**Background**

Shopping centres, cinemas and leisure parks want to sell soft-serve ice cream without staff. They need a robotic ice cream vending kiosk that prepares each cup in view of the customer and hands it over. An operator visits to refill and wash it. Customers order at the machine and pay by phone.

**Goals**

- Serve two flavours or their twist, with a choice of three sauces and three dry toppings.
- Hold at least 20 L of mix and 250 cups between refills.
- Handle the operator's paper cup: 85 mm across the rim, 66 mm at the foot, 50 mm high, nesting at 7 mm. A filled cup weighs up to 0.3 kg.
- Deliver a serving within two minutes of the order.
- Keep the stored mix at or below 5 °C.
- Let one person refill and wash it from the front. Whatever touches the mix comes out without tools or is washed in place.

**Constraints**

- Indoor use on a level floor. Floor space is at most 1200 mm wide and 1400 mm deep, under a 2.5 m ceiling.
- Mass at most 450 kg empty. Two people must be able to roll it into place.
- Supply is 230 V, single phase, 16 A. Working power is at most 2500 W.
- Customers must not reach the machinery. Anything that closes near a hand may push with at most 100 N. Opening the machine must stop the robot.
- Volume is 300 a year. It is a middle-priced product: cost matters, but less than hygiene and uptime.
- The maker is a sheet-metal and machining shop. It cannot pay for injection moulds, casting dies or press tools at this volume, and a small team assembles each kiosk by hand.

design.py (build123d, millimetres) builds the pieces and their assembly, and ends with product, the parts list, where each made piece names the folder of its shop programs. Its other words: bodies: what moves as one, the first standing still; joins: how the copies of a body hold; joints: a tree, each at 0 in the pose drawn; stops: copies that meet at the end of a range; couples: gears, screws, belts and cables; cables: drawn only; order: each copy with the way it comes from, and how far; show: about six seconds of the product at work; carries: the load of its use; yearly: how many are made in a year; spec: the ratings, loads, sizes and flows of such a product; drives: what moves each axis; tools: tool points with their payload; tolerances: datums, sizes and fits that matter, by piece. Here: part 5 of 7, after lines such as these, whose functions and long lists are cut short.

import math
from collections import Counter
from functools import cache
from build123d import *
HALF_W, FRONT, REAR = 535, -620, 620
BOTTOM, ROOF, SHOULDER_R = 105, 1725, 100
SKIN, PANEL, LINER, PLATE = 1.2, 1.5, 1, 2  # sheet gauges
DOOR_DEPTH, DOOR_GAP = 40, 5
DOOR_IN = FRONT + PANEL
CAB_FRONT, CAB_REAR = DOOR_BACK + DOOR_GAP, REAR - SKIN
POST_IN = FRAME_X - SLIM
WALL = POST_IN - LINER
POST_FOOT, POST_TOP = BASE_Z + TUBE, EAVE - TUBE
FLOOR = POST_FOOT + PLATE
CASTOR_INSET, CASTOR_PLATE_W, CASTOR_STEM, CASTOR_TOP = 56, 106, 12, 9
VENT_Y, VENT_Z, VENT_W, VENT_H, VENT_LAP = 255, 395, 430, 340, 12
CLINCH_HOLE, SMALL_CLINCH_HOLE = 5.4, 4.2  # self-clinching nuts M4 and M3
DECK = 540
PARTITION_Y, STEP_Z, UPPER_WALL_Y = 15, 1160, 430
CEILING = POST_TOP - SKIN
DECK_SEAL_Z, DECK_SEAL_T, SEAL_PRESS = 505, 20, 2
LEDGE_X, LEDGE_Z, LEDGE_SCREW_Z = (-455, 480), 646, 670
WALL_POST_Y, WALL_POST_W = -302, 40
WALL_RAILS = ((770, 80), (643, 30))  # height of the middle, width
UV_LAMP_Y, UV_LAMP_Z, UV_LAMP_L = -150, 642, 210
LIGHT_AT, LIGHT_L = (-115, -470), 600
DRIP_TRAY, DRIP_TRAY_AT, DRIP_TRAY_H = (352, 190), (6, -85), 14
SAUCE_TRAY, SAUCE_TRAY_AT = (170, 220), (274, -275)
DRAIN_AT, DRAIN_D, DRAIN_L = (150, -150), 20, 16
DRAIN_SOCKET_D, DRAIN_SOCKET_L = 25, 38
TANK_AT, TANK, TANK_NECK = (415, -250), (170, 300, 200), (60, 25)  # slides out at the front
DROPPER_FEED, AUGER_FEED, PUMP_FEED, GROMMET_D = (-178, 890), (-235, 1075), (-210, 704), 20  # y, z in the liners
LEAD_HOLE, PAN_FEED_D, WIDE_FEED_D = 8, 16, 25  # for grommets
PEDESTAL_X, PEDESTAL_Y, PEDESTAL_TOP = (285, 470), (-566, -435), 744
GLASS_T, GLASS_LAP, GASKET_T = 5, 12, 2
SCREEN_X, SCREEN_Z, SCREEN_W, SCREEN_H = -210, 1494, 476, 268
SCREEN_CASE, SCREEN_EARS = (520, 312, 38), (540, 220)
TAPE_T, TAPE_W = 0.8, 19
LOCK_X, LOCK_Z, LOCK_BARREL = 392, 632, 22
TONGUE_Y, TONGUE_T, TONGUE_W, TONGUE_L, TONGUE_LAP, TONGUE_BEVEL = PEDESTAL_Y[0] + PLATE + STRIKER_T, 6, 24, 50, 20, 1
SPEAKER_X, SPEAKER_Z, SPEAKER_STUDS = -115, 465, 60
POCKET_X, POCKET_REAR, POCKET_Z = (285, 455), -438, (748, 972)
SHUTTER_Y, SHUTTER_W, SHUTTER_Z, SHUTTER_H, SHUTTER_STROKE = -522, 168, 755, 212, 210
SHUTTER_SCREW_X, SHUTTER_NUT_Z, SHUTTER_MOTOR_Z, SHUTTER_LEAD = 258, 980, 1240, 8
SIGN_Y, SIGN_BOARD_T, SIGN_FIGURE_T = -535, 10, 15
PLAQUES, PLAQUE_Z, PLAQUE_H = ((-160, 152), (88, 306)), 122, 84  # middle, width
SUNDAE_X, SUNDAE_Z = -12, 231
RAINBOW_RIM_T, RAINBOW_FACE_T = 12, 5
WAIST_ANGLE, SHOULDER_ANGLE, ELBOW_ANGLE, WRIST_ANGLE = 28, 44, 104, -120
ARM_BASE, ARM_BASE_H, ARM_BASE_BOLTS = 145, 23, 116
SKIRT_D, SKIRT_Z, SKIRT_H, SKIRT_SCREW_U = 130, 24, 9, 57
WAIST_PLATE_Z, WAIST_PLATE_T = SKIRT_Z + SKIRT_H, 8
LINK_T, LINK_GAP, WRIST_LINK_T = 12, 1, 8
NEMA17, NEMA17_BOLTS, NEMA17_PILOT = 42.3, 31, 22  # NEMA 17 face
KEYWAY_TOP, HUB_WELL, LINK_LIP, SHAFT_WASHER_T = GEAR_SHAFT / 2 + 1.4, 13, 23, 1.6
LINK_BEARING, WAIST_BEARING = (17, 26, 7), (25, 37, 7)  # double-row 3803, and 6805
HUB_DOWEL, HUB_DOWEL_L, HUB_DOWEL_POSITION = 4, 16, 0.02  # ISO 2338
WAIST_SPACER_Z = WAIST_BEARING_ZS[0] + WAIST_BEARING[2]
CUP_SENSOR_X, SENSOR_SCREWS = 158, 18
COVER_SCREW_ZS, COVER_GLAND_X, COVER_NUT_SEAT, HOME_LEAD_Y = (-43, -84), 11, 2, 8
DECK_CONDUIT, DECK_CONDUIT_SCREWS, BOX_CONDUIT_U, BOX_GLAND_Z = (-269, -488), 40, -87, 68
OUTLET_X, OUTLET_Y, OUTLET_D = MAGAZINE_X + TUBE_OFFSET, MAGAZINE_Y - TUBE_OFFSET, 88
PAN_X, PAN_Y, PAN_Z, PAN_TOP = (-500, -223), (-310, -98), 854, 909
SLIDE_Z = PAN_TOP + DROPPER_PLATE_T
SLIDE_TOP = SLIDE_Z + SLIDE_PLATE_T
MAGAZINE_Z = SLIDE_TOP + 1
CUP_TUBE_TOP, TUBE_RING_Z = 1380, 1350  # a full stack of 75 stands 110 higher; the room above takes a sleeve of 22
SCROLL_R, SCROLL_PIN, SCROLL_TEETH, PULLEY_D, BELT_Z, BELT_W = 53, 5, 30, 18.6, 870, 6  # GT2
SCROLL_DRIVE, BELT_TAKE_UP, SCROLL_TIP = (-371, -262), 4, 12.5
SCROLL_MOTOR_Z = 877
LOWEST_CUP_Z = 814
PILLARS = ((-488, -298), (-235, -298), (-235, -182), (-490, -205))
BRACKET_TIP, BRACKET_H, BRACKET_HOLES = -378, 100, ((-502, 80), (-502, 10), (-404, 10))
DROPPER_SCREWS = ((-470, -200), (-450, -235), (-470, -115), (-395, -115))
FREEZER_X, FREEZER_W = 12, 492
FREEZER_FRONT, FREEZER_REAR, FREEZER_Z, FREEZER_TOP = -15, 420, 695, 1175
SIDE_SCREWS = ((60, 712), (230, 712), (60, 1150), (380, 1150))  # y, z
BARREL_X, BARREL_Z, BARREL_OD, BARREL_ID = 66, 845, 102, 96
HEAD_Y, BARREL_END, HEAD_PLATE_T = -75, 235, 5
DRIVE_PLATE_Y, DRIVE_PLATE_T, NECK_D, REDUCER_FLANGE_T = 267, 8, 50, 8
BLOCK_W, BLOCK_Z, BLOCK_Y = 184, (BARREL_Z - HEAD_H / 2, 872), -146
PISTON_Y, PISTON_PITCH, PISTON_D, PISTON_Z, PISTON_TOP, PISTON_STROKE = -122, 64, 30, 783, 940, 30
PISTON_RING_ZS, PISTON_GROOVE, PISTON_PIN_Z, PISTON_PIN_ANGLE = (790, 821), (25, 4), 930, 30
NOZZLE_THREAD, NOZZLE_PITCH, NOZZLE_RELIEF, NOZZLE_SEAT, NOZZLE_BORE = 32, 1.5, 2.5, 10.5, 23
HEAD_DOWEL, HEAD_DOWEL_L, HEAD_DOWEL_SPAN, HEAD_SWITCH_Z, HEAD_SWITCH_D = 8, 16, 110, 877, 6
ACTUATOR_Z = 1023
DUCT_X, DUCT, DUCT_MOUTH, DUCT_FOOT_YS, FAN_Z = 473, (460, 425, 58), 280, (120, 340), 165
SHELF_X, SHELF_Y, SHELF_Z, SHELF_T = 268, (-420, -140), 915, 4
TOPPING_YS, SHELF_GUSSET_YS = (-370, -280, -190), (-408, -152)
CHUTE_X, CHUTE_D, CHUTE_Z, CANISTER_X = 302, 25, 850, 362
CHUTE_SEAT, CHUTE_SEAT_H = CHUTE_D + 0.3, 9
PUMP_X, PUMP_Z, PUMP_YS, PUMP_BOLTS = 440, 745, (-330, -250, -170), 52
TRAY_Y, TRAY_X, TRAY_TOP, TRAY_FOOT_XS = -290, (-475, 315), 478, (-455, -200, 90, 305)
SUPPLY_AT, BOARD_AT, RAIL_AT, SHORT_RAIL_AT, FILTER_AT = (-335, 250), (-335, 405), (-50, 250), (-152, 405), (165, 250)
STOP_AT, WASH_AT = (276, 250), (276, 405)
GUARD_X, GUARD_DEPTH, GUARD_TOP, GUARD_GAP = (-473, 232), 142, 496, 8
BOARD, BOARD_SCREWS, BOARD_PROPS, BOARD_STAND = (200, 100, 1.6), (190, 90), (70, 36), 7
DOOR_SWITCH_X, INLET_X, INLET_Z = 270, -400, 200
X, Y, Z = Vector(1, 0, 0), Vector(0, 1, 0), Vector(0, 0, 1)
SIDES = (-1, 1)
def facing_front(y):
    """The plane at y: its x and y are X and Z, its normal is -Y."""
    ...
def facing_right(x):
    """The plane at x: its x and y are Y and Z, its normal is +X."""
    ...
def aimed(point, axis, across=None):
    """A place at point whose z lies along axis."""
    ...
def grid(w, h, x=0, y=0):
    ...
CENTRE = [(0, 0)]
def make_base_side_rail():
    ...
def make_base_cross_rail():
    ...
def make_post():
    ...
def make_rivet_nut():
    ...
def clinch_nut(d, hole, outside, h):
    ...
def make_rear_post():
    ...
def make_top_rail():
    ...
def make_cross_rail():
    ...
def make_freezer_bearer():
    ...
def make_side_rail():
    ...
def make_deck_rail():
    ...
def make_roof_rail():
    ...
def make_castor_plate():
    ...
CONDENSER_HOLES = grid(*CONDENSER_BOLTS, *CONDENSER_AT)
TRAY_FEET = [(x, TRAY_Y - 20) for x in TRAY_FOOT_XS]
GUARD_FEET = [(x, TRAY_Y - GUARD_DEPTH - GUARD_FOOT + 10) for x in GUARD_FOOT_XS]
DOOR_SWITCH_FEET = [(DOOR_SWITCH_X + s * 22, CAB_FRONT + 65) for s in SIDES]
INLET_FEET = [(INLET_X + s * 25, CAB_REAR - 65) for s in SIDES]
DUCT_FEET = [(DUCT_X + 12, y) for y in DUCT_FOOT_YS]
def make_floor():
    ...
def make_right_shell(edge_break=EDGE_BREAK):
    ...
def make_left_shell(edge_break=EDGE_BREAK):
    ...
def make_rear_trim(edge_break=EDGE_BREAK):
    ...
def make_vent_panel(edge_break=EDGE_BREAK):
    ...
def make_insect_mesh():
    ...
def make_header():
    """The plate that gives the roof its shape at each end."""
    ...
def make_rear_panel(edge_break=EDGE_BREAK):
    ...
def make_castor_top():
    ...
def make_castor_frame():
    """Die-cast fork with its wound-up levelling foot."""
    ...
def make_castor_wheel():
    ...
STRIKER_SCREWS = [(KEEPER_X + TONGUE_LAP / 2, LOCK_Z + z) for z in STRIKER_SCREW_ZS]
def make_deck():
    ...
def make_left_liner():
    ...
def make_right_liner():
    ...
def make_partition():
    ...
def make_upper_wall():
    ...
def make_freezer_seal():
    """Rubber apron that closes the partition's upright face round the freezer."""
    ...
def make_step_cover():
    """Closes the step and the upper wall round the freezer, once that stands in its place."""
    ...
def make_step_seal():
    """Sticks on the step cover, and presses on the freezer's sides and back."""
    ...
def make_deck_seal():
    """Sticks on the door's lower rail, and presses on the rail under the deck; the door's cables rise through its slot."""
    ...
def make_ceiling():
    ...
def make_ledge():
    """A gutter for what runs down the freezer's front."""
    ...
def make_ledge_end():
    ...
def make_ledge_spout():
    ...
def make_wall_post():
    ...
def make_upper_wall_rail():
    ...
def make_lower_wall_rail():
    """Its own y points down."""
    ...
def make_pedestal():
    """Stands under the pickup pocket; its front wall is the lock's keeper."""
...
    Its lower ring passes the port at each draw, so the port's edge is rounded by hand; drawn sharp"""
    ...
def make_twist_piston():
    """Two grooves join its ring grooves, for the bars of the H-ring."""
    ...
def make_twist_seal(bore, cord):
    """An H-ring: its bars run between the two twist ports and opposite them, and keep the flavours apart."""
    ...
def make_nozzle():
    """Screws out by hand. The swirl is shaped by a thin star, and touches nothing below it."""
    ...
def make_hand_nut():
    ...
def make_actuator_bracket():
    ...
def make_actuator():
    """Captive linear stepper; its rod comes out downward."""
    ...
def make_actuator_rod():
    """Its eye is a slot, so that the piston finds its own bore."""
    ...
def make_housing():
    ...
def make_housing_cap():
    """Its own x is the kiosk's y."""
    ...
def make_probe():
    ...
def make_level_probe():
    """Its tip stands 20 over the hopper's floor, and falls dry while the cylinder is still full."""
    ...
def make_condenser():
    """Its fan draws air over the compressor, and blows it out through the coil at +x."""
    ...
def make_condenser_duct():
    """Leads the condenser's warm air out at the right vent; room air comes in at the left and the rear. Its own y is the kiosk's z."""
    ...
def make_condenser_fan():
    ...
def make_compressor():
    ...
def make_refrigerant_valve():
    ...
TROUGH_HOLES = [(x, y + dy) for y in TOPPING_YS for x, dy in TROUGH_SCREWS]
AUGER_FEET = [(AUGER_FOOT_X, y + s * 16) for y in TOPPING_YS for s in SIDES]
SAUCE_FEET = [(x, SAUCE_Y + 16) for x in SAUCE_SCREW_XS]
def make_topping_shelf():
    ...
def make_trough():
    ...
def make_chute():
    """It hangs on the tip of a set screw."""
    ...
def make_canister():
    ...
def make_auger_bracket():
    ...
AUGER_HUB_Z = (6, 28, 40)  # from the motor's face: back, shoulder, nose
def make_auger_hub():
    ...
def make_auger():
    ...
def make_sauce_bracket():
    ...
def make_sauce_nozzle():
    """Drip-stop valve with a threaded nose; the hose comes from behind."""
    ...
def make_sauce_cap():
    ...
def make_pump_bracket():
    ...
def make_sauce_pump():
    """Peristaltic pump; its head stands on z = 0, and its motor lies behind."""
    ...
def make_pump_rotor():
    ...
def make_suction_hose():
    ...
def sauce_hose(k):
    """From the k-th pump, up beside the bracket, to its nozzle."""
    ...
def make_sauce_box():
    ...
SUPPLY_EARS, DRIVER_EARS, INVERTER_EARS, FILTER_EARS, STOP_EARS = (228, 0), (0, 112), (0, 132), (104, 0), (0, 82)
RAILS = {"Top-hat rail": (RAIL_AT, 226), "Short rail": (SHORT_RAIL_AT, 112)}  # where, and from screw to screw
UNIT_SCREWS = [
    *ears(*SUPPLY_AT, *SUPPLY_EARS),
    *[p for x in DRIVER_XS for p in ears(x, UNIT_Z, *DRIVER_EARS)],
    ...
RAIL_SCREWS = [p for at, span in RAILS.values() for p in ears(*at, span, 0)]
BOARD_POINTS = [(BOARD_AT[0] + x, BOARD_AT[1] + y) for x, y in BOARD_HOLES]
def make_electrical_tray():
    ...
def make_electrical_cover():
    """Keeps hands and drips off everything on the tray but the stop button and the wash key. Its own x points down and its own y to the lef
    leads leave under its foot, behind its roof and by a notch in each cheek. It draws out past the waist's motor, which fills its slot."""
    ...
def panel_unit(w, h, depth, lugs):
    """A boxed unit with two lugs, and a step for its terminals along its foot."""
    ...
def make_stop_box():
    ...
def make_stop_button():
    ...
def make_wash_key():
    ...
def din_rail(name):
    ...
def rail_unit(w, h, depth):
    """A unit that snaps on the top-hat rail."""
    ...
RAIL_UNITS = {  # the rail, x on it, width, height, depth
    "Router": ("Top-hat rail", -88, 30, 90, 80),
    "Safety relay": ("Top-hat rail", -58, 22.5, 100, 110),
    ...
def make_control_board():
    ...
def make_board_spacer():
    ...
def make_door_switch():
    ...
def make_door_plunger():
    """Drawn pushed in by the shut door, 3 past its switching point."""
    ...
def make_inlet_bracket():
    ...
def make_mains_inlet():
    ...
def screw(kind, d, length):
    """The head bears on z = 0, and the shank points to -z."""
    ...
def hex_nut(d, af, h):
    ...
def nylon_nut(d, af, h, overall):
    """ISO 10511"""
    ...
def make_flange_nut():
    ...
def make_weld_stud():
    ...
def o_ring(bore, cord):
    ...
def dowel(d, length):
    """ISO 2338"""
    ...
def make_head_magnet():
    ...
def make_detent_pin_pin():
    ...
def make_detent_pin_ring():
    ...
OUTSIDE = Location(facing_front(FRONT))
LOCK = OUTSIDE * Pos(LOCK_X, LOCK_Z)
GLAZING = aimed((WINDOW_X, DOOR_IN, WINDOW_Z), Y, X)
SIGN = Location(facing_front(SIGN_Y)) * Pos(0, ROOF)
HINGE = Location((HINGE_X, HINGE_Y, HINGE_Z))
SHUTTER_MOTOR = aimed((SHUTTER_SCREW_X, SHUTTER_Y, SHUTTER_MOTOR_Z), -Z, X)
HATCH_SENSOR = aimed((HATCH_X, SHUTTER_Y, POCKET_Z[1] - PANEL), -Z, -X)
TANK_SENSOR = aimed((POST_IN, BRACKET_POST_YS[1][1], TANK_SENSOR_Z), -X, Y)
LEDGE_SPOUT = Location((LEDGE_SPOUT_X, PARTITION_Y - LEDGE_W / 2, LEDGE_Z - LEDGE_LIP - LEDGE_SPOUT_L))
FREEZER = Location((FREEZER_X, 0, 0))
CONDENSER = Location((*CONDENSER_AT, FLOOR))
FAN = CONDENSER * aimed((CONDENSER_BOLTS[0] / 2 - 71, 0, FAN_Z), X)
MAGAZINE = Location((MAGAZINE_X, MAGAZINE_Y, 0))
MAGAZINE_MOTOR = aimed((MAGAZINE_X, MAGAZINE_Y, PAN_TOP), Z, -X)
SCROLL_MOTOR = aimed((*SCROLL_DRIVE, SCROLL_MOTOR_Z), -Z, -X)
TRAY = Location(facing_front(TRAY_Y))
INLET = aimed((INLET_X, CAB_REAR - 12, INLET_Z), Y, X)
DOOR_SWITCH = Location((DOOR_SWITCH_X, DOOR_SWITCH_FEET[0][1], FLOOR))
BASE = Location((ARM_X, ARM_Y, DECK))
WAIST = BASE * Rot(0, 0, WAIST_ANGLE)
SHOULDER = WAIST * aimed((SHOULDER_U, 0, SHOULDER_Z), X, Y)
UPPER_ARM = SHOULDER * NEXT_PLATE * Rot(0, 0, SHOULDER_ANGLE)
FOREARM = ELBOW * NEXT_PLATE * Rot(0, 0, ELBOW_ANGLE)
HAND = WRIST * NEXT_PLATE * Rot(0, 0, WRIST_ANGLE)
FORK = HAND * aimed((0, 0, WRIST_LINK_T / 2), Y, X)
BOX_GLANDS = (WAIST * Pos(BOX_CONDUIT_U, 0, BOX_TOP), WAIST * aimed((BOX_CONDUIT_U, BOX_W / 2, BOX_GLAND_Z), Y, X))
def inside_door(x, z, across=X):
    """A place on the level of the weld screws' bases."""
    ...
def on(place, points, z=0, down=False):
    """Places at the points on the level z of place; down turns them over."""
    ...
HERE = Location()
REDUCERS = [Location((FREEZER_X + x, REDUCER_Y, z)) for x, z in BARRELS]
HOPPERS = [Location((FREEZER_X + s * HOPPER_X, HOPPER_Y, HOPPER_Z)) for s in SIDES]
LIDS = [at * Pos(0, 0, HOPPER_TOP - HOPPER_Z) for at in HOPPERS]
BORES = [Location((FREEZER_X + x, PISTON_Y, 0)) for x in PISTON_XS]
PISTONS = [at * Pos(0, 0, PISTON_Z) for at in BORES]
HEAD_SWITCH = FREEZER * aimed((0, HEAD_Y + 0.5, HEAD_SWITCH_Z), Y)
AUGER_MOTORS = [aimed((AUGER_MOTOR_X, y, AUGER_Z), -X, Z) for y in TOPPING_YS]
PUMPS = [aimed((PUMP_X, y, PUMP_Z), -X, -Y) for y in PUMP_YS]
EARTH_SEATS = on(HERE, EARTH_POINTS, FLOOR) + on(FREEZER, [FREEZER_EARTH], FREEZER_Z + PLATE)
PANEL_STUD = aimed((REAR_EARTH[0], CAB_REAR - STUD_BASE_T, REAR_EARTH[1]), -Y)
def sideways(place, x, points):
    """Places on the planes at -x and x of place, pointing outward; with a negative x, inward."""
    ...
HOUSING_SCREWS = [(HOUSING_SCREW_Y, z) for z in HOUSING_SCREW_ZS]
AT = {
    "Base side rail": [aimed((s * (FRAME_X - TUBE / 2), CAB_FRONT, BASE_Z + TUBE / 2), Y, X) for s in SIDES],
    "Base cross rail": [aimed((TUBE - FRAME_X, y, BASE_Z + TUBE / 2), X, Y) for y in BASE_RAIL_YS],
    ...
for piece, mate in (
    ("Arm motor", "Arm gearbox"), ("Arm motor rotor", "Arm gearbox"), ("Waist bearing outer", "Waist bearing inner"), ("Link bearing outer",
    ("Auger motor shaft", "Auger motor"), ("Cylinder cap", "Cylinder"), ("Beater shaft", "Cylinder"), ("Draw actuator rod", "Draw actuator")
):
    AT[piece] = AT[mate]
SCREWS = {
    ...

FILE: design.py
    "Dropper screw": ("ISO7380", 4, 6, on(HERE, DROPPER_SCREWS, PAN_Z - PLATE, down=True)),
    "Pillar screw": ("ISO7380", 3, 8, on(HERE, PILLARS, SLIDE_Z)),
    "Idler screw, thread lock": ("ISO7380", 4, 8, on(HERE, IDLERS, PAN_Z, down=True)),
    "Stack sensor screw": ("ISO7380", 3, 6, on(HERE, STACK_SENSOR_HOLES, PAN_Z, down=True)),
    "Scroll motor screw": ("ISO4762", 4, 30, on(HERE, SCROLL_MOTOR_HOLES, PAN_Z, down=True)),
    "Magazine motor screw": ("ISO4762", 4, 12, on(HERE, MAGAZINE_MOTOR_HOLES, SLIDE_Z)),
    "Short set screw, thread lock": ("ISO4026", 4, 5, [MAGAZINE_MOTOR * aimed((8, 0, 8.5), X), SCROLL_MOTOR * aimed((8, 0, SCROLL_MOTOR_Z - BELT_Z + 5), X)]),
    "Auger set screw, thread lock": ("ISO4026", 4, 8, [at * aimed((11, 0, AUGER_HUB_Z[0] + 5), X) for at in AUGER_MOTORS]),
    "Freezer bolt": ("ISO4762", 5, 16, on(FREEZER, FREEZER_FEET, FREEZER_Z + PLATE)),
    "Reducer bolt, thread lock": ("ISO4017", 8, 16, [FREEZER * aimed((x, DRIVE_PLATE_Y + DRIVE_PLATE_T + REDUCER_FLANGE_T, z), Y) for x, z in REDUCER_HOLES]),
    "Valve screw": ("ISO7380", 4, 6, on(FREEZER, VALVE_FEET, FREEZER_Z + PLATE + 2)),
    "Freezer side screw": ("ISO7380", 4, 6, sideways(FREEZER, FREEZER_W / 2, SIDE_SCREWS)),
    "Housing screw": ("ISO7380", 4, 6, sideways(FREEZER, FREEZER_W / 2, HOUSING_SCREWS)),
    "Head stud": ("ROD", 8, 45, [FREEZER * aimed((x, HEAD_Y + HEAD_PLATE_T, z), Y) for x, z in STUD_POINTS]),
    "Actuator screw, thread lock": ("ISO4762", 3, 8, [p for at in BORES for p in on(at, NEMA17_HOLES, ACTUATOR_Z - 3, down=True)]),
    "Knob screw": ("ISO7380", 4, 6, [p for at in LIDS for p in on(at, [LID_KNOB], down=True)]),
    "Condenser bolt": ("ISO4017", 8, 16, on(HERE, CONDENSER_HOLES, FLOOR + 2)),
    "Chute screw": ("ISO4026", 3, 10, [aimed((CHUTE_X - CHUTE_D / 2 - 8.5, y, SHELF_Z + CHUTE_SEAT_H / 2), -X) for y in TOPPING_YS]),
    "Trough screw": ("ISO4762", 5, 16, on(HERE, TROUGH_HOLES, SHELF_Z - SHELF_T, down=True)),
    "Auger motor screw": ("ISO7380", 4, 10, [p for at in AUGER_MOTORS for p in on(at, WORM_HOLES, PLATE)]),
    "Auger foot screw": ("ISO7380", 4, 6, on(HERE, AUGER_FEET, SHELF_Z + PLATE)),
    "Sauce bracket screw": ("ISO7380", 4, 6, on(HERE, SAUCE_FEET, SHELF_Z - SHELF_T - PLATE, down=True)),
    "Pump screw": ("ISO7380", 4, 8, [p for at in PUMPS for p in on(at, [(s * PUMP_BOLTS / 2, 0) for s in SIDES], 3)]),
    "Floor screw": ("ISO7380", 4, 6, on(HERE, [*TRAY_FEET, *DOOR_SWITCH_FEET, *INLET_FEET], FLOOR + 2)),
    "Duct screw": ("ISO7380", 4, 6, on(HERE, DUCT_FEET, FLOOR + LINER)),
    "Guard screw": ("ISO7380", 4, 6, on(HERE, GUARD_FEET, FLOOR + LINER)),
    "Earth screw": ("ISO7380", 4, 6, [at * Pos(0, 0, 2) for at in EARTH_SEATS]),
    "Unit screw": ("ISO7380", 4, 6, on(TRAY, UNIT_SCREWS, 2) + on(TRAY, RAIL_SCREWS, 1)),
    "Board screw": ("ISO4762", 3, 12, on(TRAY, BOARD_POINTS, BOARD_STAND + BOARD[2])),
    "Inlet screw": ("ISO7380", 3, 8, on(INLET, [(s * 21, 0) for s in SIDES], 3)),
}
AT |= {name: row[3] for name, row in SCREWS.items()}


def copies(name, piece):
    return [at * piece for at in AT[name]]


def screws(name):
    return copies(name, screw(*SCREWS[name][:3]))


def rail_place(name):
    rail, x, *_ = RAIL_UNITS[name]
    return TRAY * Pos(*RAILS[rail][0]) * Pos(x, 0)


def on_rail(name):
    return rail_place(name) * rail_unit(*RAIL_UNITS[name][2:])


def make_shaft_washer():
    return round_tube(12, 3.85, SHAFT_WASHER_T)


if __name__ == "__main__":
    assembly = Compound(children=[
        *copies("Base side rail", make_base_side_rail()),  # Base side rail
        *copies("Base cross rail", make_base_cross_rail()),  # Base cross rail
        *copies("Castor plate", make_castor_plate()),  # Castor plate
        Location((0, 0, POST_FOOT)) * make_floor(),  # Floor-1
        *copies("Post", make_post()),  # Post
        *copies("Rear post", make_rear_post()),  # Rear post
        *copies("Top rail", make_top_rail()),  # Top rail
        *copies("Cross rail", make_cross_rail()),  # Cross rail
        *copies("Side rail", make_side_rail()),  # Side rail
        *copies("Freezer bearer", make_freezer_bearer()),  # Freezer bearer
        *copies("Deck rail", make_deck_rail()),  # Deck rail
        *copies("Header", make_header()),  # Header
        *copies("Roof rail", make_roof_rail()),  # Roof rail
        HERE * make_left_shell(),  # Left shell-1
        HERE * make_right_shell(),  # Right shell-1
        *copies("Rear trim", make_rear_trim()),  # Rear trim
        *copies("Vent panel", make_vent_panel()),  # Vent panel
        *copies("Insect mesh", make_insect_mesh()),  # Insect mesh
        Location(facing_front(REAR)) * make_rear_panel(),  # Rear panel-1
        *copies("Castor nut", hex_nut(CASTOR_STEM, 19, 10)),  # Castor nut
        *copies("Castor top", make_castor_top()),  # Castor top
        *copies("Castor frame", make_castor_frame()),  # Castor frame
        *copies("Castor wheel", make_castor_wheel()),  # Castor wheel

        Location((0, 0, DECK)) * make_deck(),  # Deck-1
        Location(facing_right(-POST_IN)) * make_left_liner(),  # Left liner-1
        Location(facing_right(WALL)) * make_right_liner(),  # Right liner-1
        HERE * make_partition(),  # Partition-1
        HERE * make_upper_wall(),  # Upper wall-1
        Location((0, 0, CEILING)) * make_ceiling(),  # Ceiling-1
        Location(facing_front(PARTITION_Y + SKIN + 3)) * make_freezer_seal(),  # Freezer seal-1
        HERE * make_step_cover(),  # Step cover-1
        Location((0, 0, STEP_Z + LINER)) * make_step_seal(),  # Step seal-1
        Location((0, 0, DECK_SEAL_Z)) * make_deck_seal(),  # Deck seal-1
        Location((0, PARTITION_Y, LEDGE_Z)) * make_ledge(),  # Ledge-1
        *copies("Ledge end", make_ledge_end()),  # Ledge end
        LEDGE_SPOUT * make_ledge_spout(),  # Ledge spout-1
        Location((-WALL, WALL_POST_Y, PAN_Z + BRACKET_H)) * make_wall_post(),  # Wall post-1
        aimed((-WALL, CAB_FRONT + 5, WALL_RAILS[0][0]), Y, X) * make_upper_wall_rail(),  # Upper wall rail-1
        aimed((-WALL, CAB_FRONT + 5, WALL_RAILS[1][0]), Y, X) * make_lower_wall_rail(),  # Lower wall rail-1
        *copies("Gusset", make_gusset()),  # Gusset
        Location((0, 0, DECK)) * make_pedestal(),  # Pedestal-1
        Location((STRIKER_SCREWS[0][0], PEDESTAL_Y[0] + PLATE, LOCK_Z)) * make_striker(),  # Striker-1
        *copies("Striker nut", nylon_nut(3, 5.5, 2.4, 4)),  # Striker nut
        Location((*DRIP_TRAY_AT, DECK)) * make_drip_tray(),  # Drip tray-1
        *copies("Drip tray end", make_drip_tray_end()),  # Drip tray end
        Location((*DRAIN_AT, DECK + SKIN - DRAIN_L)) * make_drain_spout(),  # Drain spout-1
        Location((*DRAIN_AT, DECK - PLATE - DRAIN_SOCKET_L)) * make_drain_socket(),  # Drain socket-1
        Location((*SAUCE_TRAY_AT, DECK)) * make_sauce_tray(),  # Sauce tray-1
        *copies("Sauce tray end", make_sauce_tray_end()),  # Sauce tray end
        HERE * make_drain_hose(),  # Drain hose-1
        Location((*TANK_AT, FLOOR)) * make_waste_tank(),  # Waste tank-1
        TANK_SENSOR * make_tank_sensor(),  # Tank sensor-1
        aimed((-WALL, UV_LAMP_Y, UV_LAMP_Z), X, Y) * make_uv_lamp(),  # UV lamp-1
        aimed((*LIGHT_AT, CEILING), -Z, X) * make_chamber_light(),  # Chamber light-1
        *copies("Grommet", grommet(GROMMET_D, LINER)),  # Grommet
        *copies("Lead grommet", grommet(LEAD_HOLE, PANEL)),  # Lead grommet
        *copies("Pan grommet", grommet(PAN_FEED_D, PLATE)),  # Pan grommet
        *copies("Freezer grommet", grommet(WIDE_FEED_D, PLATE)),  # Freezer grommet
        *copies("Rivet nut", make_rivet_nut()),  # Rivet nut
        *copies("Tray grommet", grommet(WIDE_FEED_D, PLATE)),  # Tray grommet
        *copies("Clinch nut", clinch_nut(4, CLINCH_HOLE, 7.9, 2)),  # Clinch nut
        *copies("Small clinch nut", clinch_nut(3, SMALL_CLINCH_HOLE, 6.3, 1.5)),  # Small clinch nut
        *copies("Cable clamp", make_cable_clamp()),  # Cable clamp
        *copies("Earth lug", round_tube(10, 2.85, 2)),  # Earth lug
        PANEL_STUD * make_weld_stud(),  # Panel stud-1
        PANEL_STUD * Pos(0, 0, 2) * make_flange_nut(),  # Panel nut-1

        Location(facing_front(DOOR_IN)) * make_door_face(),  # Door face-1
        *copies("Door rim", make_door_rim()),  # Door rim
        Location((0, DOOR_IN + DOOR_DEPTH / 2, BOTTOM)) * make_door_sill(),  # Door sill-1
        HINGE * hinge_leaf(1),  # Cabinet hinge leaf-1
        HINGE * hinge_leaf(-1),  # Door hinge leaf-1
        HINGE * Pos(0, 0, -0.05) * make_hinge_pin(),  # Hinge pin-1
        HERE * make_door_seal(),  # Door seal-1
        *copies("Weld stud", make_weld_stud()),  # Weld stud
        *copies("Stud nut", make_flange_nut()),  # Stud nut
        GLAZING * Pos(0, 0, GASKET_T) * make_window(),  # Window-1
        GLAZING * make_window_gasket(),  # Window gasket-1
        *copies("Window clip", make_window_clip()),  # Window clip
        inside_door(SCREEN_X, SCREEN_Z) * make_screen_case(),  # Screen case-1
        inside_door(SCREEN_X, SCREEN_Z) * make_screen_glass(),  # Screen glass-1
        inside_door(SCREEN_X, SCREEN_Z) * Pos(0, 0, SCREEN_CASE[2]) * make_computer(),  # Computer-1
        OUTSIDE * Pos(SCREEN_X, SCREEN_Z) * make_bezel_tape(),  # Bezel tape-1
        OUTSIDE * Pos(SCREEN_X, SCREEN_Z, TAPE_T) * make_bezel(),  # Bezel-1
        OUTSIDE * Pos(SCREEN_X, SCREEN_Z) * make_bezel_light(),  # Bezel light-1
        inside_door(SPEAKER_X, SPEAKER_Z) * make_speaker(),  # Speaker-1
        LOCK * make_lock_body(),  # Lock body-1
        LOCK * make_lock_handle(),  # Lock handle-1
        LOCK * Pos(0, 0, -PANEL) * Rot(180, 0, 0) * make_lock_nut(),  # Lock nut-1
        LOCK * Pos(0, 0, -LOCK_DEPTH - TONGUE_T) * make_lock_tongue(),  # Lock tongue-1
        HERE * make_pocket_wall(),  # Pocket wall-1
        Location((0, 0, POCKET_Z[0])) * make_pocket_floor(),  # Pocket floor-1
        Location((0, 0, POCKET_Z[1] - PANEL)) * make_pocket_roof(),  # Pocket roof-1
        Location((0, 0, POCKET_Z[0] + PANEL)) * make_cup_mat(),  # Cup mat-1
        HERE * make_shutter_frame(),  # Shutter frame-1
        HERE * make_shutter(),  # Shutter-1
        *copies("Shutter guide", make_shutter_guide()),  # Shutter guide
        *copies("Guide nut", nylon_nut(3, 5.5, 2.4, 4)),  # Guide nut
        SHUTTER_MOTOR * make_shutter_motor(),  # Shutter motor-1
        SHUTTER_MOTOR * make_shutter_screw(),  # Shutter lead screw-1
        Location((SHUTTER_SCREW_X, SHUTTER_Y, SHUTTER_NUT_Z)) * make_shutter_nut(),  # Shutter nut-1
        *copies("Photo sensor", make_photo_sensor()),  # Photo sensor
        HATCH_SENSOR * make_pocket_sensor(),  # Pocket sensor-1
        *copies("Light curtain", make_light_curtain()),  # Light curtain

        OUTSIDE * make_rainbow_rim(),  # Rainbow rim-1
        OUTSIDE * Pos(0, 0, RAINBOW_RIM_T) * make_rainbow_face(),  # Rainbow face-1
        SIGN * make_sign_back(),  # Sign back-1
        SIGN * make_sign_board(),  # Sign board-1
        SIGN * Pos(0, 0, SIGN_BOARD_T) * make_bear(),  # Right bear-1
        SIGN * Pos(0, 0, SIGN_BOARD_T + SIGN_FIGURE_T) * Rot(0, 180, 0) * make_bear(),  # Left bear-1
        SIGN * Pos(SUNDAE_X, SUNDAE_Z, SIGN_BOARD_T) * make_sundae(),  # Sundae-1
        SIGN * Pos(PLAQUES[0][0], PLAQUE_Z, SIGN_BOARD_T) * make_short_plaque(),  # Short plaque-1
        SIGN * Pos(PLAQUES[1][0], PLAQUE_Z, SIGN_BOARD_T) * make_long_plaque(),  # Long plaque-1
        *copies("LED module", make_led_module()),  # LED module

        BASE * make_arm_base(),  # Arm base-1
        *copies("Arm gearbox", make_arm_gearmotor("gearbox")),  # Arm gearbox
        *copies("Arm gearbox output", make_arm_gearmotor("output")),  # Arm gearbox output
        *copies("Arm motor", make_arm_gearmotor("stator")),  # Arm motor
        *copies("Arm motor rotor", make_arm_gearmotor("rotor")),  # Arm motor rotor
        SHOULDER * make_shoulder_gearmotor("gearbox"),  # Shoulder gearbox-1
        SHOULDER * Rot(0, 0, SHOULDER_ANGLE) * make_shoulder_gearmotor("output"),  # Shoulder gearbox output-1
        SHOULDER * make_shoulder_gearmotor("stator"),  # Shoulder motor-1
        SHOULDER * make_shoulder_gearmotor("rotor"),  # Shoulder motor rotor-1
        *copies("Waist bearing inner", bearing_ring(WAIST_BEARING, outer=False)),  # Waist bearing inner
        *copies("Waist bearing outer", bearing_ring(WAIST_BEARING, outer=True)),  # Waist bearing outer
        *copies("Link bearing inner", bearing_ring(LINK_BEARING, outer=False)),  # Link bearing inner
        *copies("Link bearing outer", bearing_ring(LINK_BEARING, outer=True)),  # Link bearing outer
        BASE * Pos(0, 0, WAIST_SPACER_Z) * make_bearing_spacer(),  # Bearing spacer-1
        WAIST * Pos(0, 0, WAIST_SPACER_Z) * make_inner_spacer(),  # Inner spacer-1
        BASE * Pos(0, 0, ARM_BASE_H) * make_bearing_retainer(),  # Bearing retainer-1
        WAIST * make_waist_hub(),  # Waist hub-1
        WAIST * Pos(0, 0, SKIRT_Z) * make_skirt(),  # Skirt-1
        WAIST * Pos(0, 0, SKIRT_Z) * make_face_seal(),  # Face seal-1
        WAIST * Pos(0, 0, WAIST_PLATE_Z) * make_waist_plate(),  # Waist plate-1
        SHOULDER * make_shoulder_plate(),  # Shoulder plate-1
        WAIST * make_box_cover(),  # Box cover-1
        WAIST * make_box_side(),  # Box side-1
        UPPER_ARM * make_upper_arm(),  # Upper arm-1
        FOREARM * make_forearm(),  # Forearm-1
        HAND * make_wrist_link(),  # Wrist link-1
        HAND * Pos(0, 0, WRIST_LINK_T) * make_wrist_disc(),  # Wrist disc-1
        FORK * make_fork(),  # Fork-1
        *copies("Joint hub", make_joint_hub()),  # Joint hub
        *copies("Hub dowel", dowel(HUB_DOWEL, HUB_DOWEL_L)),  # Hub dowel
        *copies("Shaft washer", make_shaft_washer()),  # Shaft washer
        *copies("Home sensor", make_home_sensor()),  # Home sensor
        *copies("Sensor nut", make_sensor_nut()),  # Sensor nut
        *copies("Motor cover", make_motor_cover()),  # Motor cover
        *copies("Cover gland", make_small_gland()),  # Cover gland
        *copies("Cover nut", hex_nut(12, 15, 4)),  # Cover nut
        BOX_GLANDS[0] * make_large_gland(),  # Large box gland-1
        BOX_GLANDS[0] * Pos(0, 0, -PANEL) * Rot(180, 0, 30) * hex_nut(20, 24, 4),  # Large gland nut-1
        BOX_GLANDS[1] * make_small_gland(),  # Small box gland-1
        BOX_GLANDS[1] * Pos(0, 0, -PANEL) * Rot(180, 0, 0) * hex_nut(12, 15, 4),  # Small gland nut-1
        Location((*DECK_CONDUIT, DECK)) * make_deck_gland(),  # Deck gland-1

        *copies("Deck nut", make_flange_nut()),  # Deck nut
        Location((0, 0, PAN_Z)) * make_dropper_bracket(),  # Dropper bracket-1
        Location((0, 0, PAN_Z)) * make_dropper_pan(),  # Dropper pan-1
        *copies("Dropper pillar", make_dropper_pillar()),  # Dropper pillar
        Location((0, 0, PAN_TOP)) * make_dropper_plate(),  # Dropper plate-1
        MAGAZINE * Pos(0, 0, SLIDE_Z) * make_slide_plate(),  # Slide plate-1
        MAGAZINE * Pos(0, 0, SLIDE_TOP) * make_thrust_washer(),  # Thrust washer-1
        MAGAZINE_MOTOR * make_worm_motor(),  # Magazine motor-1
        MAGAZINE_MOTOR * make_worm_motor_shaft(),  # Magazine motor shaft-1
        MAGAZINE_MOTOR * Pos(0, 0, 3.5) * make_magazine_hub(),  # Magazine hub-1
        MAGAZINE * Pos(0, 0, MAGAZINE_Z) * make_magazine_disc(),  # Magazine disc-1
        *copies("Cup tube", make_cup_tube()),  # Cup tube
        MAGAZINE * Pos(0, 0, TUBE_RING_Z) * make_tube_ring(),  # Tube ring-1
        *copies("Scroll", make_scroll()),  # Scroll
        SCROLL_MOTOR * make_worm_motor(),  # Scroll motor-1
        SCROLL_MOTOR * make_worm_motor_shaft(),  # Scroll motor shaft-1
        *copies("Motor spacer", make_motor_spacer()),  # Motor spacer
        *copies("Idler post", make_idler_post()),  # Idler post
        *copies("Idler", make_idler()),  # Idler
        Location((*SCROLL_DRIVE, BELT_Z), (0, 0, 180)) * make_drive_pulley(),  # Drive pulley-1
        Location((0, 0, BELT_Z)) * make_scroll_belt(),  # Scroll belt-1
        Location((OUTLET_X, OUTLET_Y, LOWEST_CUP_Z)) * cup_stack(9),  # Cups in the dropper-1
        Location((OUTLET_X, OUTLET_Y, SLIDE_TOP)) * cup_stack(26, foot=False),  # Cups over the outlet-1
        MAGAZINE * Pos(*CUP_TUBES[3], SLIDE_TOP) * cup_stack(34),  # Spare cups-1

        FREEZER * make_freezer_front(),  # Freezer front-1
        FREEZER * Pos(0, 0, FREEZER_Z) * make_freezer_base(),  # Freezer base-1
        FREEZER * Pos(0, 0, FREEZER_TOP) * make_freezer_top(),  # Freezer top-1
        *copies("Freezer side", make_freezer_side()),  # Freezer side
        FREEZER * Location(facing_front(DRIVE_PLATE_Y + DRIVE_PLATE_T)) * make_drive_plate(),  # Drive plate-1
        FREEZER * Location(facing_front(HEAD_Y + HEAD_PLATE_T)) * make_head_plate(),  # Head plate-1
        *copies("Cylinder", make_cylinder()),  # Cylinder
        *copies("Cylinder cap", make_cylinder_cap()),  # Cylinder cap
        *copies("Evaporator coil", make_evaporator_coil()),  # Evaporator coil
        *copies("Weep nipple", make_weep_nipple()),  # Weep nipple
        *copies("Cylinder probe", make_probe()),  # Cylinder probe
        *copies("Head post", make_head_post()),  # Head post
        *copies("Head dowel", dowel(HEAD_DOWEL, HEAD_DOWEL_L)),  # Head dowel
        HEAD_SWITCH * make_head_switch(),  # Head switch-1
        HEAD_SWITCH * Pos(0, 0, -4) * make_head_magnet(),  # Head magnet-1
        *copies("Shaft seal", make_shaft_seal()),  # Shaft seal
        *copies("Rear bush", make_rear_bush()),  # Rear bush
        *copies("Bush ring", o_ring(22, 2)),  # Bush ring
        *copies("Feed tube", make_feed_tube()),  # Feed tube
        *copies("Air tube", make_air_tube()),  # Air tube
        HOPPERS[0] * make_left_hopper(),  # Left hopper-1
        HOPPERS[1] * make_hopper(),  # Right hopper-1
        *copies("Hopper end", make_hopper_end()),  # Hopper end

        *copies("Hopper coil", make_hopper_coil()),  # Hopper coil
        *copies("Wall coil", make_wall_coil()),  # Wall coil
        FREEZER * make_freezer_foam(),  # Freezer foam-1
        *copies("Level probe", make_level_probe()),  # Level probe
        *copies("Hopper probe", make_probe()),  # Hopper probe
        *copies("Hopper lid", make_hopper_lid()),  # Hopper lid
        *copies("Lid liner", make_lid_liner()),  # Lid liner
        *copies("Lid liner end", make_lid_liner_end()),  # Lid liner end
        *copies("Lid foam", make_lid_foam()),  # Lid foam
        *copies("Lid knob", make_lid_knob()),  # Lid knob
        *copies("Refrigerant valve", make_refrigerant_valve()),  # Refrigerant valve
        *copies("Beater shaft", make_beater_shaft()),  # Beater shaft
        *copies("Beater spider", make_beater_spider()),  # Beater spider
        *copies("Beater spiral", make_beater_spiral()),  # Beater spiral
        *copies("Beater vane", make_beater_vane()),  # Beater vane
        *copies("Scraper blade", make_scraper_blade()),  # Scraper blade
        REDUCERS[0] * beater_drive_part("reducer", -1),  # Left reducer-1
        REDUCERS[1] * beater_drive_part("reducer", 1),  # Right reducer-1
        REDUCERS[0] * beater_drive_part("motor", -1),  # Left beater motor-1
        REDUCERS[1] * beater_drive_part("motor", 1),  # Right beater motor-1
        *copies("Reducer output", beater_drive_part("output", 1)),  # Reducer output
        *copies("Beater rotor", make_beater_rotor()),  # Beater rotor
        FREEZER * Location(facing_front(FREEZER_FRONT)) * Pos(0, BARREL_Z) * make_surround(),  # Surround-1
        FREEZER * make_head(),  # Head-1
        *copies("Front bush", make_front_bush()),  # Front bush
        *copies("Head seal", o_ring(2 * HEAD_SEAL_R - HEAD_SEAL_CORD, HEAD_SEAL_CORD)),  # Head seal
        *copies("Hand nut", make_hand_nut()),  # Hand nut
        *copies("Nozzle", make_nozzle()),  # Nozzle
        *copies("Piston", make_piston()),  # Piston
        *copies("Piston ring", o_ring(24, 3)),  # Piston ring
        PISTONS[1] * make_twist_piston(),  # Twist piston-1
        BORES[1] * Pos(0, 0, PISTON_RING_ZS[0]) * make_twist_seal(24, 3),  # Twist seal-1
        *copies("Piston pin", make_detent_pin_pin()),  # Piston pin
        *copies("Pin ring", make_detent_pin_ring()),  # Pin ring
        FREEZER * make_actuator_bracket(),  # Actuator bracket-1
        *copies("Draw actuator", make_actuator()),  # Draw actuator
        *copies("Draw actuator rod", make_actuator_rod()),  # Draw actuator rod
        FREEZER * make_housing(),  # Housing-1
        aimed((FREEZER_X, 0, FREEZER_TOP), Z, Y) * make_housing_cap(),  # Housing cap-1
        CONDENSER * make_condenser(),  # Condenser-1
        FAN * make_condenser_fan(),  # Condenser fan-1
        CONDENSER * Pos(-75, 0, 20) * make_compressor(),  # Compressor-1
        *copies("Condenser nut", nylon_nut(8, 13, 6.8, 9.2)),  # Condenser nut
        aimed((DUCT_X, VENT_Y, FLOOR), X, Y) * make_condenser_duct(),  # Condenser duct-1

        Location((0, 0, SHELF_Z)) * make_topping_shelf(),  # Topping shelf-1
        *copies("Trough", make_trough()),  # Trough
        *copies("Chute", make_chute()),  # Chute
        *copies("Canister", make_canister()),  # Canister
        *copies("Auger bracket", make_auger_bracket()),  # Auger bracket
        *copies("Auger motor", make_worm_motor()),  # Auger motor
        *copies("Auger motor shaft", make_worm_motor_shaft()),  # Auger motor shaft
        *copies("Auger hub", make_auger_hub()),  # Auger hub
        *copies("Auger", make_auger()),  # Auger
        HERE * make_sauce_bracket(),  # Sauce bracket-1
        *copies("Sauce nozzle", make_sauce_nozzle()),  # Sauce nozzle
        *copies("Sauce cap", make_sauce_cap()),  # Sauce cap
        HERE * make_pump_bracket(),  # Pump bracket-1
        *copies("Sauce pump", make_sauce_pump()),  # Sauce pump
        *copies("Pump rotor", make_pump_rotor()),  # Pump rotor
        *copies("Sauce box", make_sauce_box()),  # Sauce box

        *copies("Suction hose", make_suction_hose()),  # Suction hose
        HERE * sauce_hose(0),  # Left sauce hose-1
        HERE * sauce_hose(1),  # Middle sauce hose-1
        HERE * sauce_hose(2),  # Right sauce hose-1
        HERE * make_electrical_tray(),  # Electrical tray-1
        aimed((0, TRAY_Y - GUARD_DEPTH, 0), Y, -Z) * make_electrical_cover(),  # Electrical cover-1
        TRAY * Pos(*SUPPLY_AT) * panel_unit(215, 115, 30, SUPPLY_EARS),  # Power supply-1
        *copies("Stepper driver", panel_unit(25, 100, 76, DRIVER_EARS)),  # Stepper driver
        *copies("Inverter", panel_unit(72, 120, 125, INVERTER_EARS)),  # Inverter
        TRAY * Pos(*FILTER_AT) * panel_unit(90, 50, 40, FILTER_EARS),  # Mains filter-1
        TRAY * Pos(*STOP_AT) * make_stop_box(),  # Stop box-1
        TRAY * Pos(*STOP_AT) * make_stop_button(),  # Stop button-1
        TRAY * Pos(*WASH_AT) * make_stop_box(),  # Wash box-1
        TRAY * Pos(*WASH_AT) * make_wash_key(),  # Wash key-1
        TRAY * Pos(*RAIL_AT) * din_rail("Top-hat rail"),  # Top-hat rail-1
        TRAY * Pos(*SHORT_RAIL_AT) * din_rail("Short rail"),  # Short rail-1
        on_rail("Router"),  # Router-1
        on_rail("Safety relay"),  # Safety relay-1
        on_rail("Contactor"),  # Contactor-1
        on_rail("Terminal row"),  # Terminal row-1
        on_rail("Breaker"),  # Breaker-1
        on_rail("Input module"),  # Input module-1
        on_rail("Fuse row"),  # Fuse row-1
        on_rail("Freezer relay"),  # Freezer relay-1
        TRAY * Pos(*BOARD_AT, BOARD_STAND) * make_control_board(),  # Control board-1
        *copies("Board spacer", make_board_spacer()),  # Board spacer
        DOOR_SWITCH * make_door_switch(),  # Door switch-1
        DOOR_SWITCH * make_door_plunger(),  # Door switch plunger-1
        Location((INLET_X, 0, FLOOR)) * make_inlet_bracket(),  # Inlet bracket-1
        INLET * make_mains_inlet(),  # Mains inlet-1

        *screws("Rear panel screw"),  # Rear panel screw
        *screws("Ledge screw"),  # Ledge screw
        *screws("Lamp screw"),  # Lamp screw
        *screws("Sign foot screw"),  # Sign foot screw
        *screws("Sign screw"),  # Sign screw
        *screws("Rainbow screw"),  # Rainbow screw
        *screws("Computer screw"),  # Computer screw
        *screws("Guide screw"),  # Guide screw
        *screws("Shutter motor screw"),  # Shutter motor screw
        *screws("Shutter nut screw, thread lock"),  # Shutter nut screw, thread lock
        *screws("Hatch sensor screw"),  # Hatch sensor screw
        *screws("Curtain screw"),  # Curtain screw
        *screws("Striker screw"),  # Striker screw
        *screws("Step screw"),  # Step screw
        *screws("Wall rail screw"),  # Wall rail screw
        *screws("Arm base screw, thread lock"),  # Arm base screw, thread lock
        *screws("Waist gearbox screw, thread lock"),  # Waist gearbox screw, thread lock
        *screws("Waist hub screw, thread lock"),  # Waist hub screw, thread lock
        *screws("Skirt screw, thread lock"),  # Skirt screw, thread lock
        *screws("Shoulder plate screw, thread lock"),  # Shoulder plate screw, thread lock
        *screws("Box screw"),  # Box screw
        *screws("Gearbox screw, thread lock"),  # Gearbox screw, thread lock
        *screws("Hub screw, thread lock"),  # Hub screw, thread lock
        *screws("Shaft screw, thread lock"),  # Shaft screw, thread lock
        *screws("Cover screw"),  # Cover screw
        *screws("Fork screw, thread lock"),  # Fork screw, thread lock
        *screws("Deck gland screw"),  # Deck gland screw
        *screws("Dropper screw"),  # Dropper screw
        *screws("Pillar screw"),  # Pillar screw
        *screws("Idler screw, thread lock"),  # Idler screw, thread lock
        *screws("Stack sensor screw"),  # Stack sensor screw
        *screws("Scroll motor screw"),  # Scroll motor screw
        *screws("Magazine motor screw"),  # Magazine motor screw
        *screws("Short set screw, thread lock"),  # Short set screw, thread lock
        *screws("Auger set screw, thread lock"),  # Auger set screw, thread lock
        *screws("Freezer bolt"),  # Freezer bolt
        *screws("Reducer bolt, thread lock"),  # Reducer bolt, thread lock
        *screws("Valve screw"),  # Valve screw
        *screws("Freezer side screw"),  # Freezer side screw
        *screws("Housing screw"),  # Housing screw
        *screws("Head stud"),  # Head stud
        *screws("Actuator screw, thread lock"),  # Actuator screw, thread lock
        *screws("Knob screw"),  # Knob screw
        *screws("Condenser bolt"),  # Condenser bolt
        *screws("Chute screw"),  # Chute screw
        *screws("Trough screw"),  # Trough screw
        *screws("Auger motor screw"),  # Auger motor screw
        *screws("Auger foot screw"),  # Auger foot screw
        *screws("Sauce bracket screw"),  # Sauce bracket screw
        *screws("Pump screw"),  # Pump screw
        *screws("Floor screw"),  # Floor screw
        *screws("Duct screw"),  # Duct screw
        *screws("Guard screw"),  # Guard screw
        *screws("Earth screw"),  # Earth screw
        *screws("Unit screw"),  # Unit screw
        *screws("Board screw"),  # Board screw
        *screws("Inlet screw"),  # Inlet screw
    ])


# ---------------------------------------------------------------- the product

GREEN, WHITE, ARM_WHITE, STAINLESS = "#cdd1a0 paint", "#eeeefa paint", "#f6f6f6 paint", "brushed stainless steel"
S235, DC01, SS304, AL6061, AL5052, POM = "mild steel S235", "steel DC01", "stainless steel 304", "aluminium 6061-T6", "aluminium 5052-H32", "acetal (POM)"


def each(*names):
    """All copies of these pieces."""
    return [f"{name}-{k + 1}" for name in names for k in range(len(AT.get(name, [HERE])))]


def some(name, *numbers):
    return [f"{name}-{k}" for k in numbers]


def nth(name, k, count):
    """The k-th set, from 0, of count copies."""
    return some(name, *range(k * count + 1, (k + 1) * count + 1))


def xyz(vector):
    return [round(v, 4) for v in Vector(vector)]


def point(place, *local):
    return (place * Pos(*local)).position


def axis(place):
    return place.z_axis.direction


def made(material, finish, *names):
    return {name: {"folder": name.lower().replace(" ", "_"), "material": material, "finish": finish} for name in names}


def bought(what, material, finish, grams, *threads, **more):
    return {"bought": what, "material": material, "finish": finish, "grams": grams, **({"threads": [t for group in threads for t in group]} if threads else {}), **more}


def thread(d, points, z0, z1, male=False, pitch=None):
    pitch = pitch or {3: 0.5, 4: 0.7, 5: 0.8, 6: 1, 8: 1.25}[d]
    return [{"male": male, "d": d, "pitch": pitch, "from": [x, y, z0], "to": [x, y, z1]} for x, y in points]


# The arm's motors hold 0.42 N m, the shoulder's 0.55; the gearboxes pass nine tenths of it.
ARM_DRIVE = "geared stepper motor, 3.8 N m at the output of its planetary gearbox 10:1; 42 x 40, 24 V 1.7 A, with power-off brake 0.32 N m, encoder, and its own driver on RS-485 with two sensor inputs; tapped twice M3 in one side, to order"
SHOULDER_DRIVE = "geared stepper motor, 12 N m at the output of its planetary gearbox 25:1; 42 x 48, 24 V 2 A, with power-off brake 0.5 N m, encoder, and its own driver on RS-485 with two sensor inputs"
BEATER_DRIVE = "worm gearmotor: induction motor 80 B14, 0.55 kW, 1400 rpm, 230 V, with size 50 worm reducer 7.5:1"
# The shutter's motor holds 0.13 N m, so that it can push with 60 N at most, whatever its driver does; it homes on its lower stop.
SHUTTER_DRIVE = "closed-loop lead screw stepper motor 42 x 23, 24 V 1 A, 0.13 N m, with encoder and power-off brake, Tr8 x 8, 300 long"
DRAW_DRIVE = "captive linear stepper actuator 42 mm, 24 V 2 A, 250 N, stroke 30, with slotted eye, encoder and two end switches"
AUGER_DRIVE = "worm gear motor 24 V 60 rpm, 1 N m, 58 x 40, shaft 8 mm, with encoder"
SCROLL_GEARMOTOR = "worm gear motor 24 V 150 rpm, 0.4 N m, 58 x 40, shaft 8 mm, with a home cam and switch"
MAGAZINE_DRIVE = "worm gear motor 24 V 5 rpm, 3.5 N m, 58 x 40, shaft 8 mm, with a four-lobe index cam and switch"
PUMP = "peristaltic pump with gear motor 24 V 6 W, 100 rpm, 0.3 N m, with encoder, for 6 mm silicone hose"
CONDENSING_UNIT = "refrigeration condensing unit R404A, 230 V, 1400 W at -10 C, 900 W input, air-cooled, with its motors, guard, drier, thermostat and overload cut-out"
CASTOR = "levelling swivel castor 76 x 46 nylon, stem M12 x 20, 500 kg"
T_HANDLE = "pop-out T-handle vending lock, quarter turn, with ball detent"
SCREEN = "open-frame touchscreen 21.5 inch, 24 V 30 W"
STOP = "emergency stop station, 40 mm mushroom, 2 NC"
WASH_STATION = "key switch station, three positions (off, drain, wash), spring return, 2 NO, 24 V"
IDLER = "smooth idler pulley 12 x 8 with ball bearings, on a stand-off tapped M4"
LINK_BALLS = "sealed stainless double-row angular ball bearing 3803, 17 x 26 x 7, 2.3 kN"
INTERLOCK = "door interlock switch with plunger, 6 mm overtravel, 2 NC, 24 V"
SAUCE_HOSES = ("Left sauce hose", "Middle sauce hose", "Right sauce hose")
COVER_THREADS = [{"male": False, "d": 3, "pitch": 0.5, "from": [-NEMA17 / 2, 0, z], "to": [6 - NEMA17 / 2, 0, z]} for z in COVER_SCREW_ZS]
SENSOR_THREADS = thread(3, [(0, s * SENSOR_SCREWS / 2) for s in SIDES], 0, 7)

PIECES = {
    **made(S235, WHITE, "Base side rail", "Base cross rail", "Post", "Rear post", "Top rail", "Cross rail", "Side rail", "Freezer bearer", "Deck rail", "Roof rail", "Castor plate", "Topping shelf"),
    **made(DC01, GREEN, "Left shell", "Right shell", "Header", "Rear panel", "Door face"),
    **made(DC01, WHITE, "Floor", "Rear trim", "Vent panel", "Deck", "Left liner", "Right liner", "Partition", "Upper wall", "Step cover", "Ceiling", "Wall post", "Upper wall rail", "Lower wall rail", "Gusset", "Pedestal", "Dropper bracket", "Pump bracket", "Door rim", "Door sill", "Window clip", "Sign back"),
    **made(SS304, WHITE, "Drip tray", "Drip tray end", "Sauce tray", "Sauce tray end", "Drain spout", "Drain socket"),
    **made(SS304, STAINLESS, "Ledge", "Ledge end", "Lock tongue", "Pocket wall", "Pocket floor", "Pocket roof", "Shutter frame", "Shutter", "Bearing retainer", "Dropper pan", "Dropper pillar", "Dropper plate", "Magazine hub"),
    **made(SS304, STAINLESS, "Freezer front", "Freezer base", "Freezer top", "Freezer side", "Drive plate", "Head plate", "Cylinder", "Cylinder cap", "Feed tube", "Left hopper", "Right hopper", "Hopper end", "Hopper lid", "Lid liner", "Lid liner end", "Head post", "Ledge spout"),
    **made(SS304, STAINLESS, "Beater shaft", "Beater spider", "Beater spiral", "Beater vane", "Hand nut", "Actuator bracket", "Housing", "Housing cap", "Chute", "Auger bracket", "Auger hub", "Auger", "Sauce bracket"),
    **made(SS304, ARM_WHITE, "Joint hub"),
    **made(SS304, STAINLESS, "Waist hub"),
    **made(AL6061, ARM_WHITE, "Arm base", "Waist plate", "Shoulder plate", "Upper arm", "Forearm", "Wrist link", "Wrist disc", "Fork"),
    **made(AL6061, "black anodised aluminium", "Skirt"),
    **made(AL6061, "aluminium", "Bearing spacer", "Inner spacer"),
    **made(AL5052, ARM_WHITE, "Box cover", "Box side"),
    **made(AL5052, "aluminium", "Electrical cover"),
    **made("galvanised steel DX51D", "zinc steel", "Electrical tray", "Inlet bracket", "Condenser duct"),
    **made("copper", "copper", "Evaporator coil", "Hopper coil", "Wall coil"),
    **made(POM, "white plastic", "Shutter guide", "Rear bush", "Front bush", "Air tube", "Scraper blade", "Piston", "Twist piston", "Trough"),
    **made("HDPE", "white plastic", "Cup mat"),
    **made("PA12", "white plastic", "Scroll", "Motor cover", "Striker"),
    **made("ABS", "black plastic", "Slide plate", "Magazine disc", "Surround"),
    "Head": made("copolyester", "clear", "Head")["Head"] | {"threads": thread(NOZZLE_THREAD, [(x, PISTON_Y) for x in PISTON_XS], BLOCK_Z[0], BLOCK_Z[0] + 8, pitch=NOZZLE_PITCH)},
    "Nozzle": made(POM, "white plastic", "Nozzle")["Nozzle"] | {"threads": thread(NOZZLE_THREAD, CENTRE, NOZZLE_RELIEF, PISTON_Z - BLOCK_Z[0] - 0.5, True, NOZZLE_PITCH)},
    **made("acrylic", "clear", "Cup tube", "Tube ring"),
    **made("acrylic", "#e6e6f0 plastic", "Bezel"),
    **made("acrylic", "#e0708c plastic", "Rainbow rim"),
    **made("acrylic", "#f2e6fa opal plastic", "Rainbow face"),
    **made("acrylic", "#c4dcf0 opal plastic", "Sign board"),
    **made("acrylic", "#fbd2ee opal plastic", "Sundae", "Short plaque", "Long plaque"),
    "Right bear": {"folder": "bear", "material": "acrylic", "finish": "#fbe4b8 opal plastic"},
    "Left bear": {"folder": "bear", "material": "acrylic", "finish": "#fdf2f6 opal plastic"},
    **made("rubber EPDM", "black rubber", "Freezer seal"),
    **made("foam", "#e8d890 foam", "Lid foam"),
    **made("foam", "black rubber", "Deck seal"),
    **made("FR4", "green", "Control board"),
    **{name: {"bought": f"{kind} {'M' * (kind != 'TAPPING')}{d}x{length}"} for name, (kind, d, length, _) in SCREWS.items()},
    "Condenser nut": {"bought": "ISO10511 M8"},
    **{name: {"bought": "ISO10511 M3"} for name in ("Guide nut", "Striker nut")},
    "Hub dowel": {"bought": f"ISO2338 {HUB_DOWEL}x{HUB_DOWEL_L}"},
    "Head dowel": {"bought": f"ISO2338 {HEAD_DOWEL}x{HEAD_DOWEL_L}", "material": SS304},
    "Head magnet": {"bought": "MAGNET 6x3"},
    "Clinch nut": {"bought": "CLINCH M4"},
    "Small clinch nut": {"bought": "CLINCH M3"},
    **{name: bought("detent pin 5 x 30 with ring, stainless, 12 kN double shear", SS304, "stainless steel", grams) for name, grams in (("Piston pin", 7), ("Pin ring", 0.89))},
    "Piston ring": {"bought": "ORING 24x3", "material": "silicone"},
    "Twist seal": bought("H-ring seal for a 30 mm twist draw piston, cord 3, rings 31 apart, food grade", "silicone", "black rubber", 1.9),
    "Bush ring": {"bought": "ORING 22x2", "material": "silicone"},
    "Head seal": {"bought": "ORING 104.5x3.5", "material": "silicone"},
    "Waist bearing inner": {"bought": "BEARING 6805"},
    "Waist bearing outer": {"bought": "BEARING 6805"},
    "Link bearing inner": bought(LINK_BALLS, "stainless steel 420", "steel", 4),
    "Link bearing outer": bought(LINK_BALLS, "stainless steel 420", "steel", 7),
    "Shaft washer": bought("heavy washer M4, DIN 7349, 12 x 1.6, A2", SS304, "steel", 1.2),
    **{name: bought("weld screw M4 x 10 on a 20 mm base plate, bare steel", S235, "steel", 3.4, thread(4, CENTRE, 0, 10, True)) for name in ("Weld stud", "Panel stud")},
    **{name: bought("serrated flange nut M4, DIN 6923", S235, "zinc steel", 1.2, thread(4, CENTRE, 0, 4.6)) for name in ("Stud nut", "Deck nut", "Panel nut")},
    "Earth lug": bought("ring terminal M4 for 4 mm2, with toothed washer", "copper", "tin", 1),
    "Castor top": bought(CASTOR, S235, "dark grey paint", 300, thread(CASTOR_STEM, CENTRE, 0, 20, True, 1.75)),
    "Castor nut": bought("hexagon weld nut M12, DIN 929, bare steel", S235, "steel", 14, thread(CASTOR_STEM, CENTRE, 0, 10, pitch=1.75)),
    "Castor frame": bought(CASTOR, "aluminium A380", "#6a6a6c paint", 950),
    "Castor wheel": bought(CASTOR, "PA6", "black plastic", 220),
    "Insect mesh": bought("insect screen, woven mesh 442 x 352, open to air", "PVC", "black plastic", 20),
    "Grommet": bought("rubber grommet for a 20 hole in 1 mm sheet", "rubber EPDM", "black rubber", 3),
    "Lead grommet": bought("rubber grommet for an 8 hole in sheet to 1.5 mm", "rubber EPDM", "black rubber", 0.5),
    "Pan grommet": bought("rubber grommet for a 16 hole in 2 mm sheet", "rubber EPDM", "black rubber", 2),
    **{name: bought("rubber grommet for a 25 hole in 2 mm sheet", "rubber EPDM", "black rubber", 4) for name in ("Freezer grommet", "Tray grommet")},
    "Cable clamp": bought("self-adhesive cable clamp for a flat bundle 25 x 5", "PA6", "white plastic", 3),
    "Rivet nut": bought("blind rivet nut M5, countersunk head, knurled", S235, "zinc steel", 1.7, thread(5, CENTRE, -6, -12)),
    "Waste tank": bought("canister 10 L, neck 60", "HDPE", "white plastic", 420),
    "Tank sensor": bought("capacitive level sensor, flat, 24 V, NPN, 10 mm", "PBT-GF30", "black plastic", 12),
    "Step seal": bought("self-adhesive sponge strip 8 x 6, closed cell, cut to length", "foam", "black rubber", 10),
    "Drain hose": bought("silicone hose 29 x 24.4, cut to length", "silicone", "clear", 90, tube=DRAIN_SOCKET_D + 4),
    "UV lamp": bought("UV-A lamp batten 24 V 4 W", "aluminium 6063-T6", "chrome", 120),
    "Chamber light": bought("LED lamp batten 24 V 12 W", "aluminium 6063-T6", "white plastic", 260),
    "Cabinet hinge leaf": bought("frame leaf for a weld-on piano hinge 1400 x 1.5 with loose pin", S235, WHITE, 430),
    "Door hinge leaf": bought("door leaf for a weld-on piano hinge 1400 x 1.5 with loose pin", S235, WHITE, 430),
    "Hinge pin": bought("headed pin 3 x 1400 for the piano hinge", SS304, "steel", 78),
    "Door seal": bought("push-on edge seal with a hollow sponge bulb, 12 x 7.5", "foam", "white rubber", 130),
    "Window": bought("toughened glass 694 x 701 x 5, edges ground", "glass", "clear", 6080),
    "Window gasket": bought("glazing channel for 5 mm glass, joined to a ring", "rubber EPDM", "white rubber", 210),
    "Screen case": bought(SCREEN, DC01, "black paint", 3600, thread(4, grid(100, 100), SCREEN_CASE[2], SCREEN_CASE[2] - 9)),
    "Screen glass": bought(SCREEN, "glass", "#7fcdee plastic", 1300),
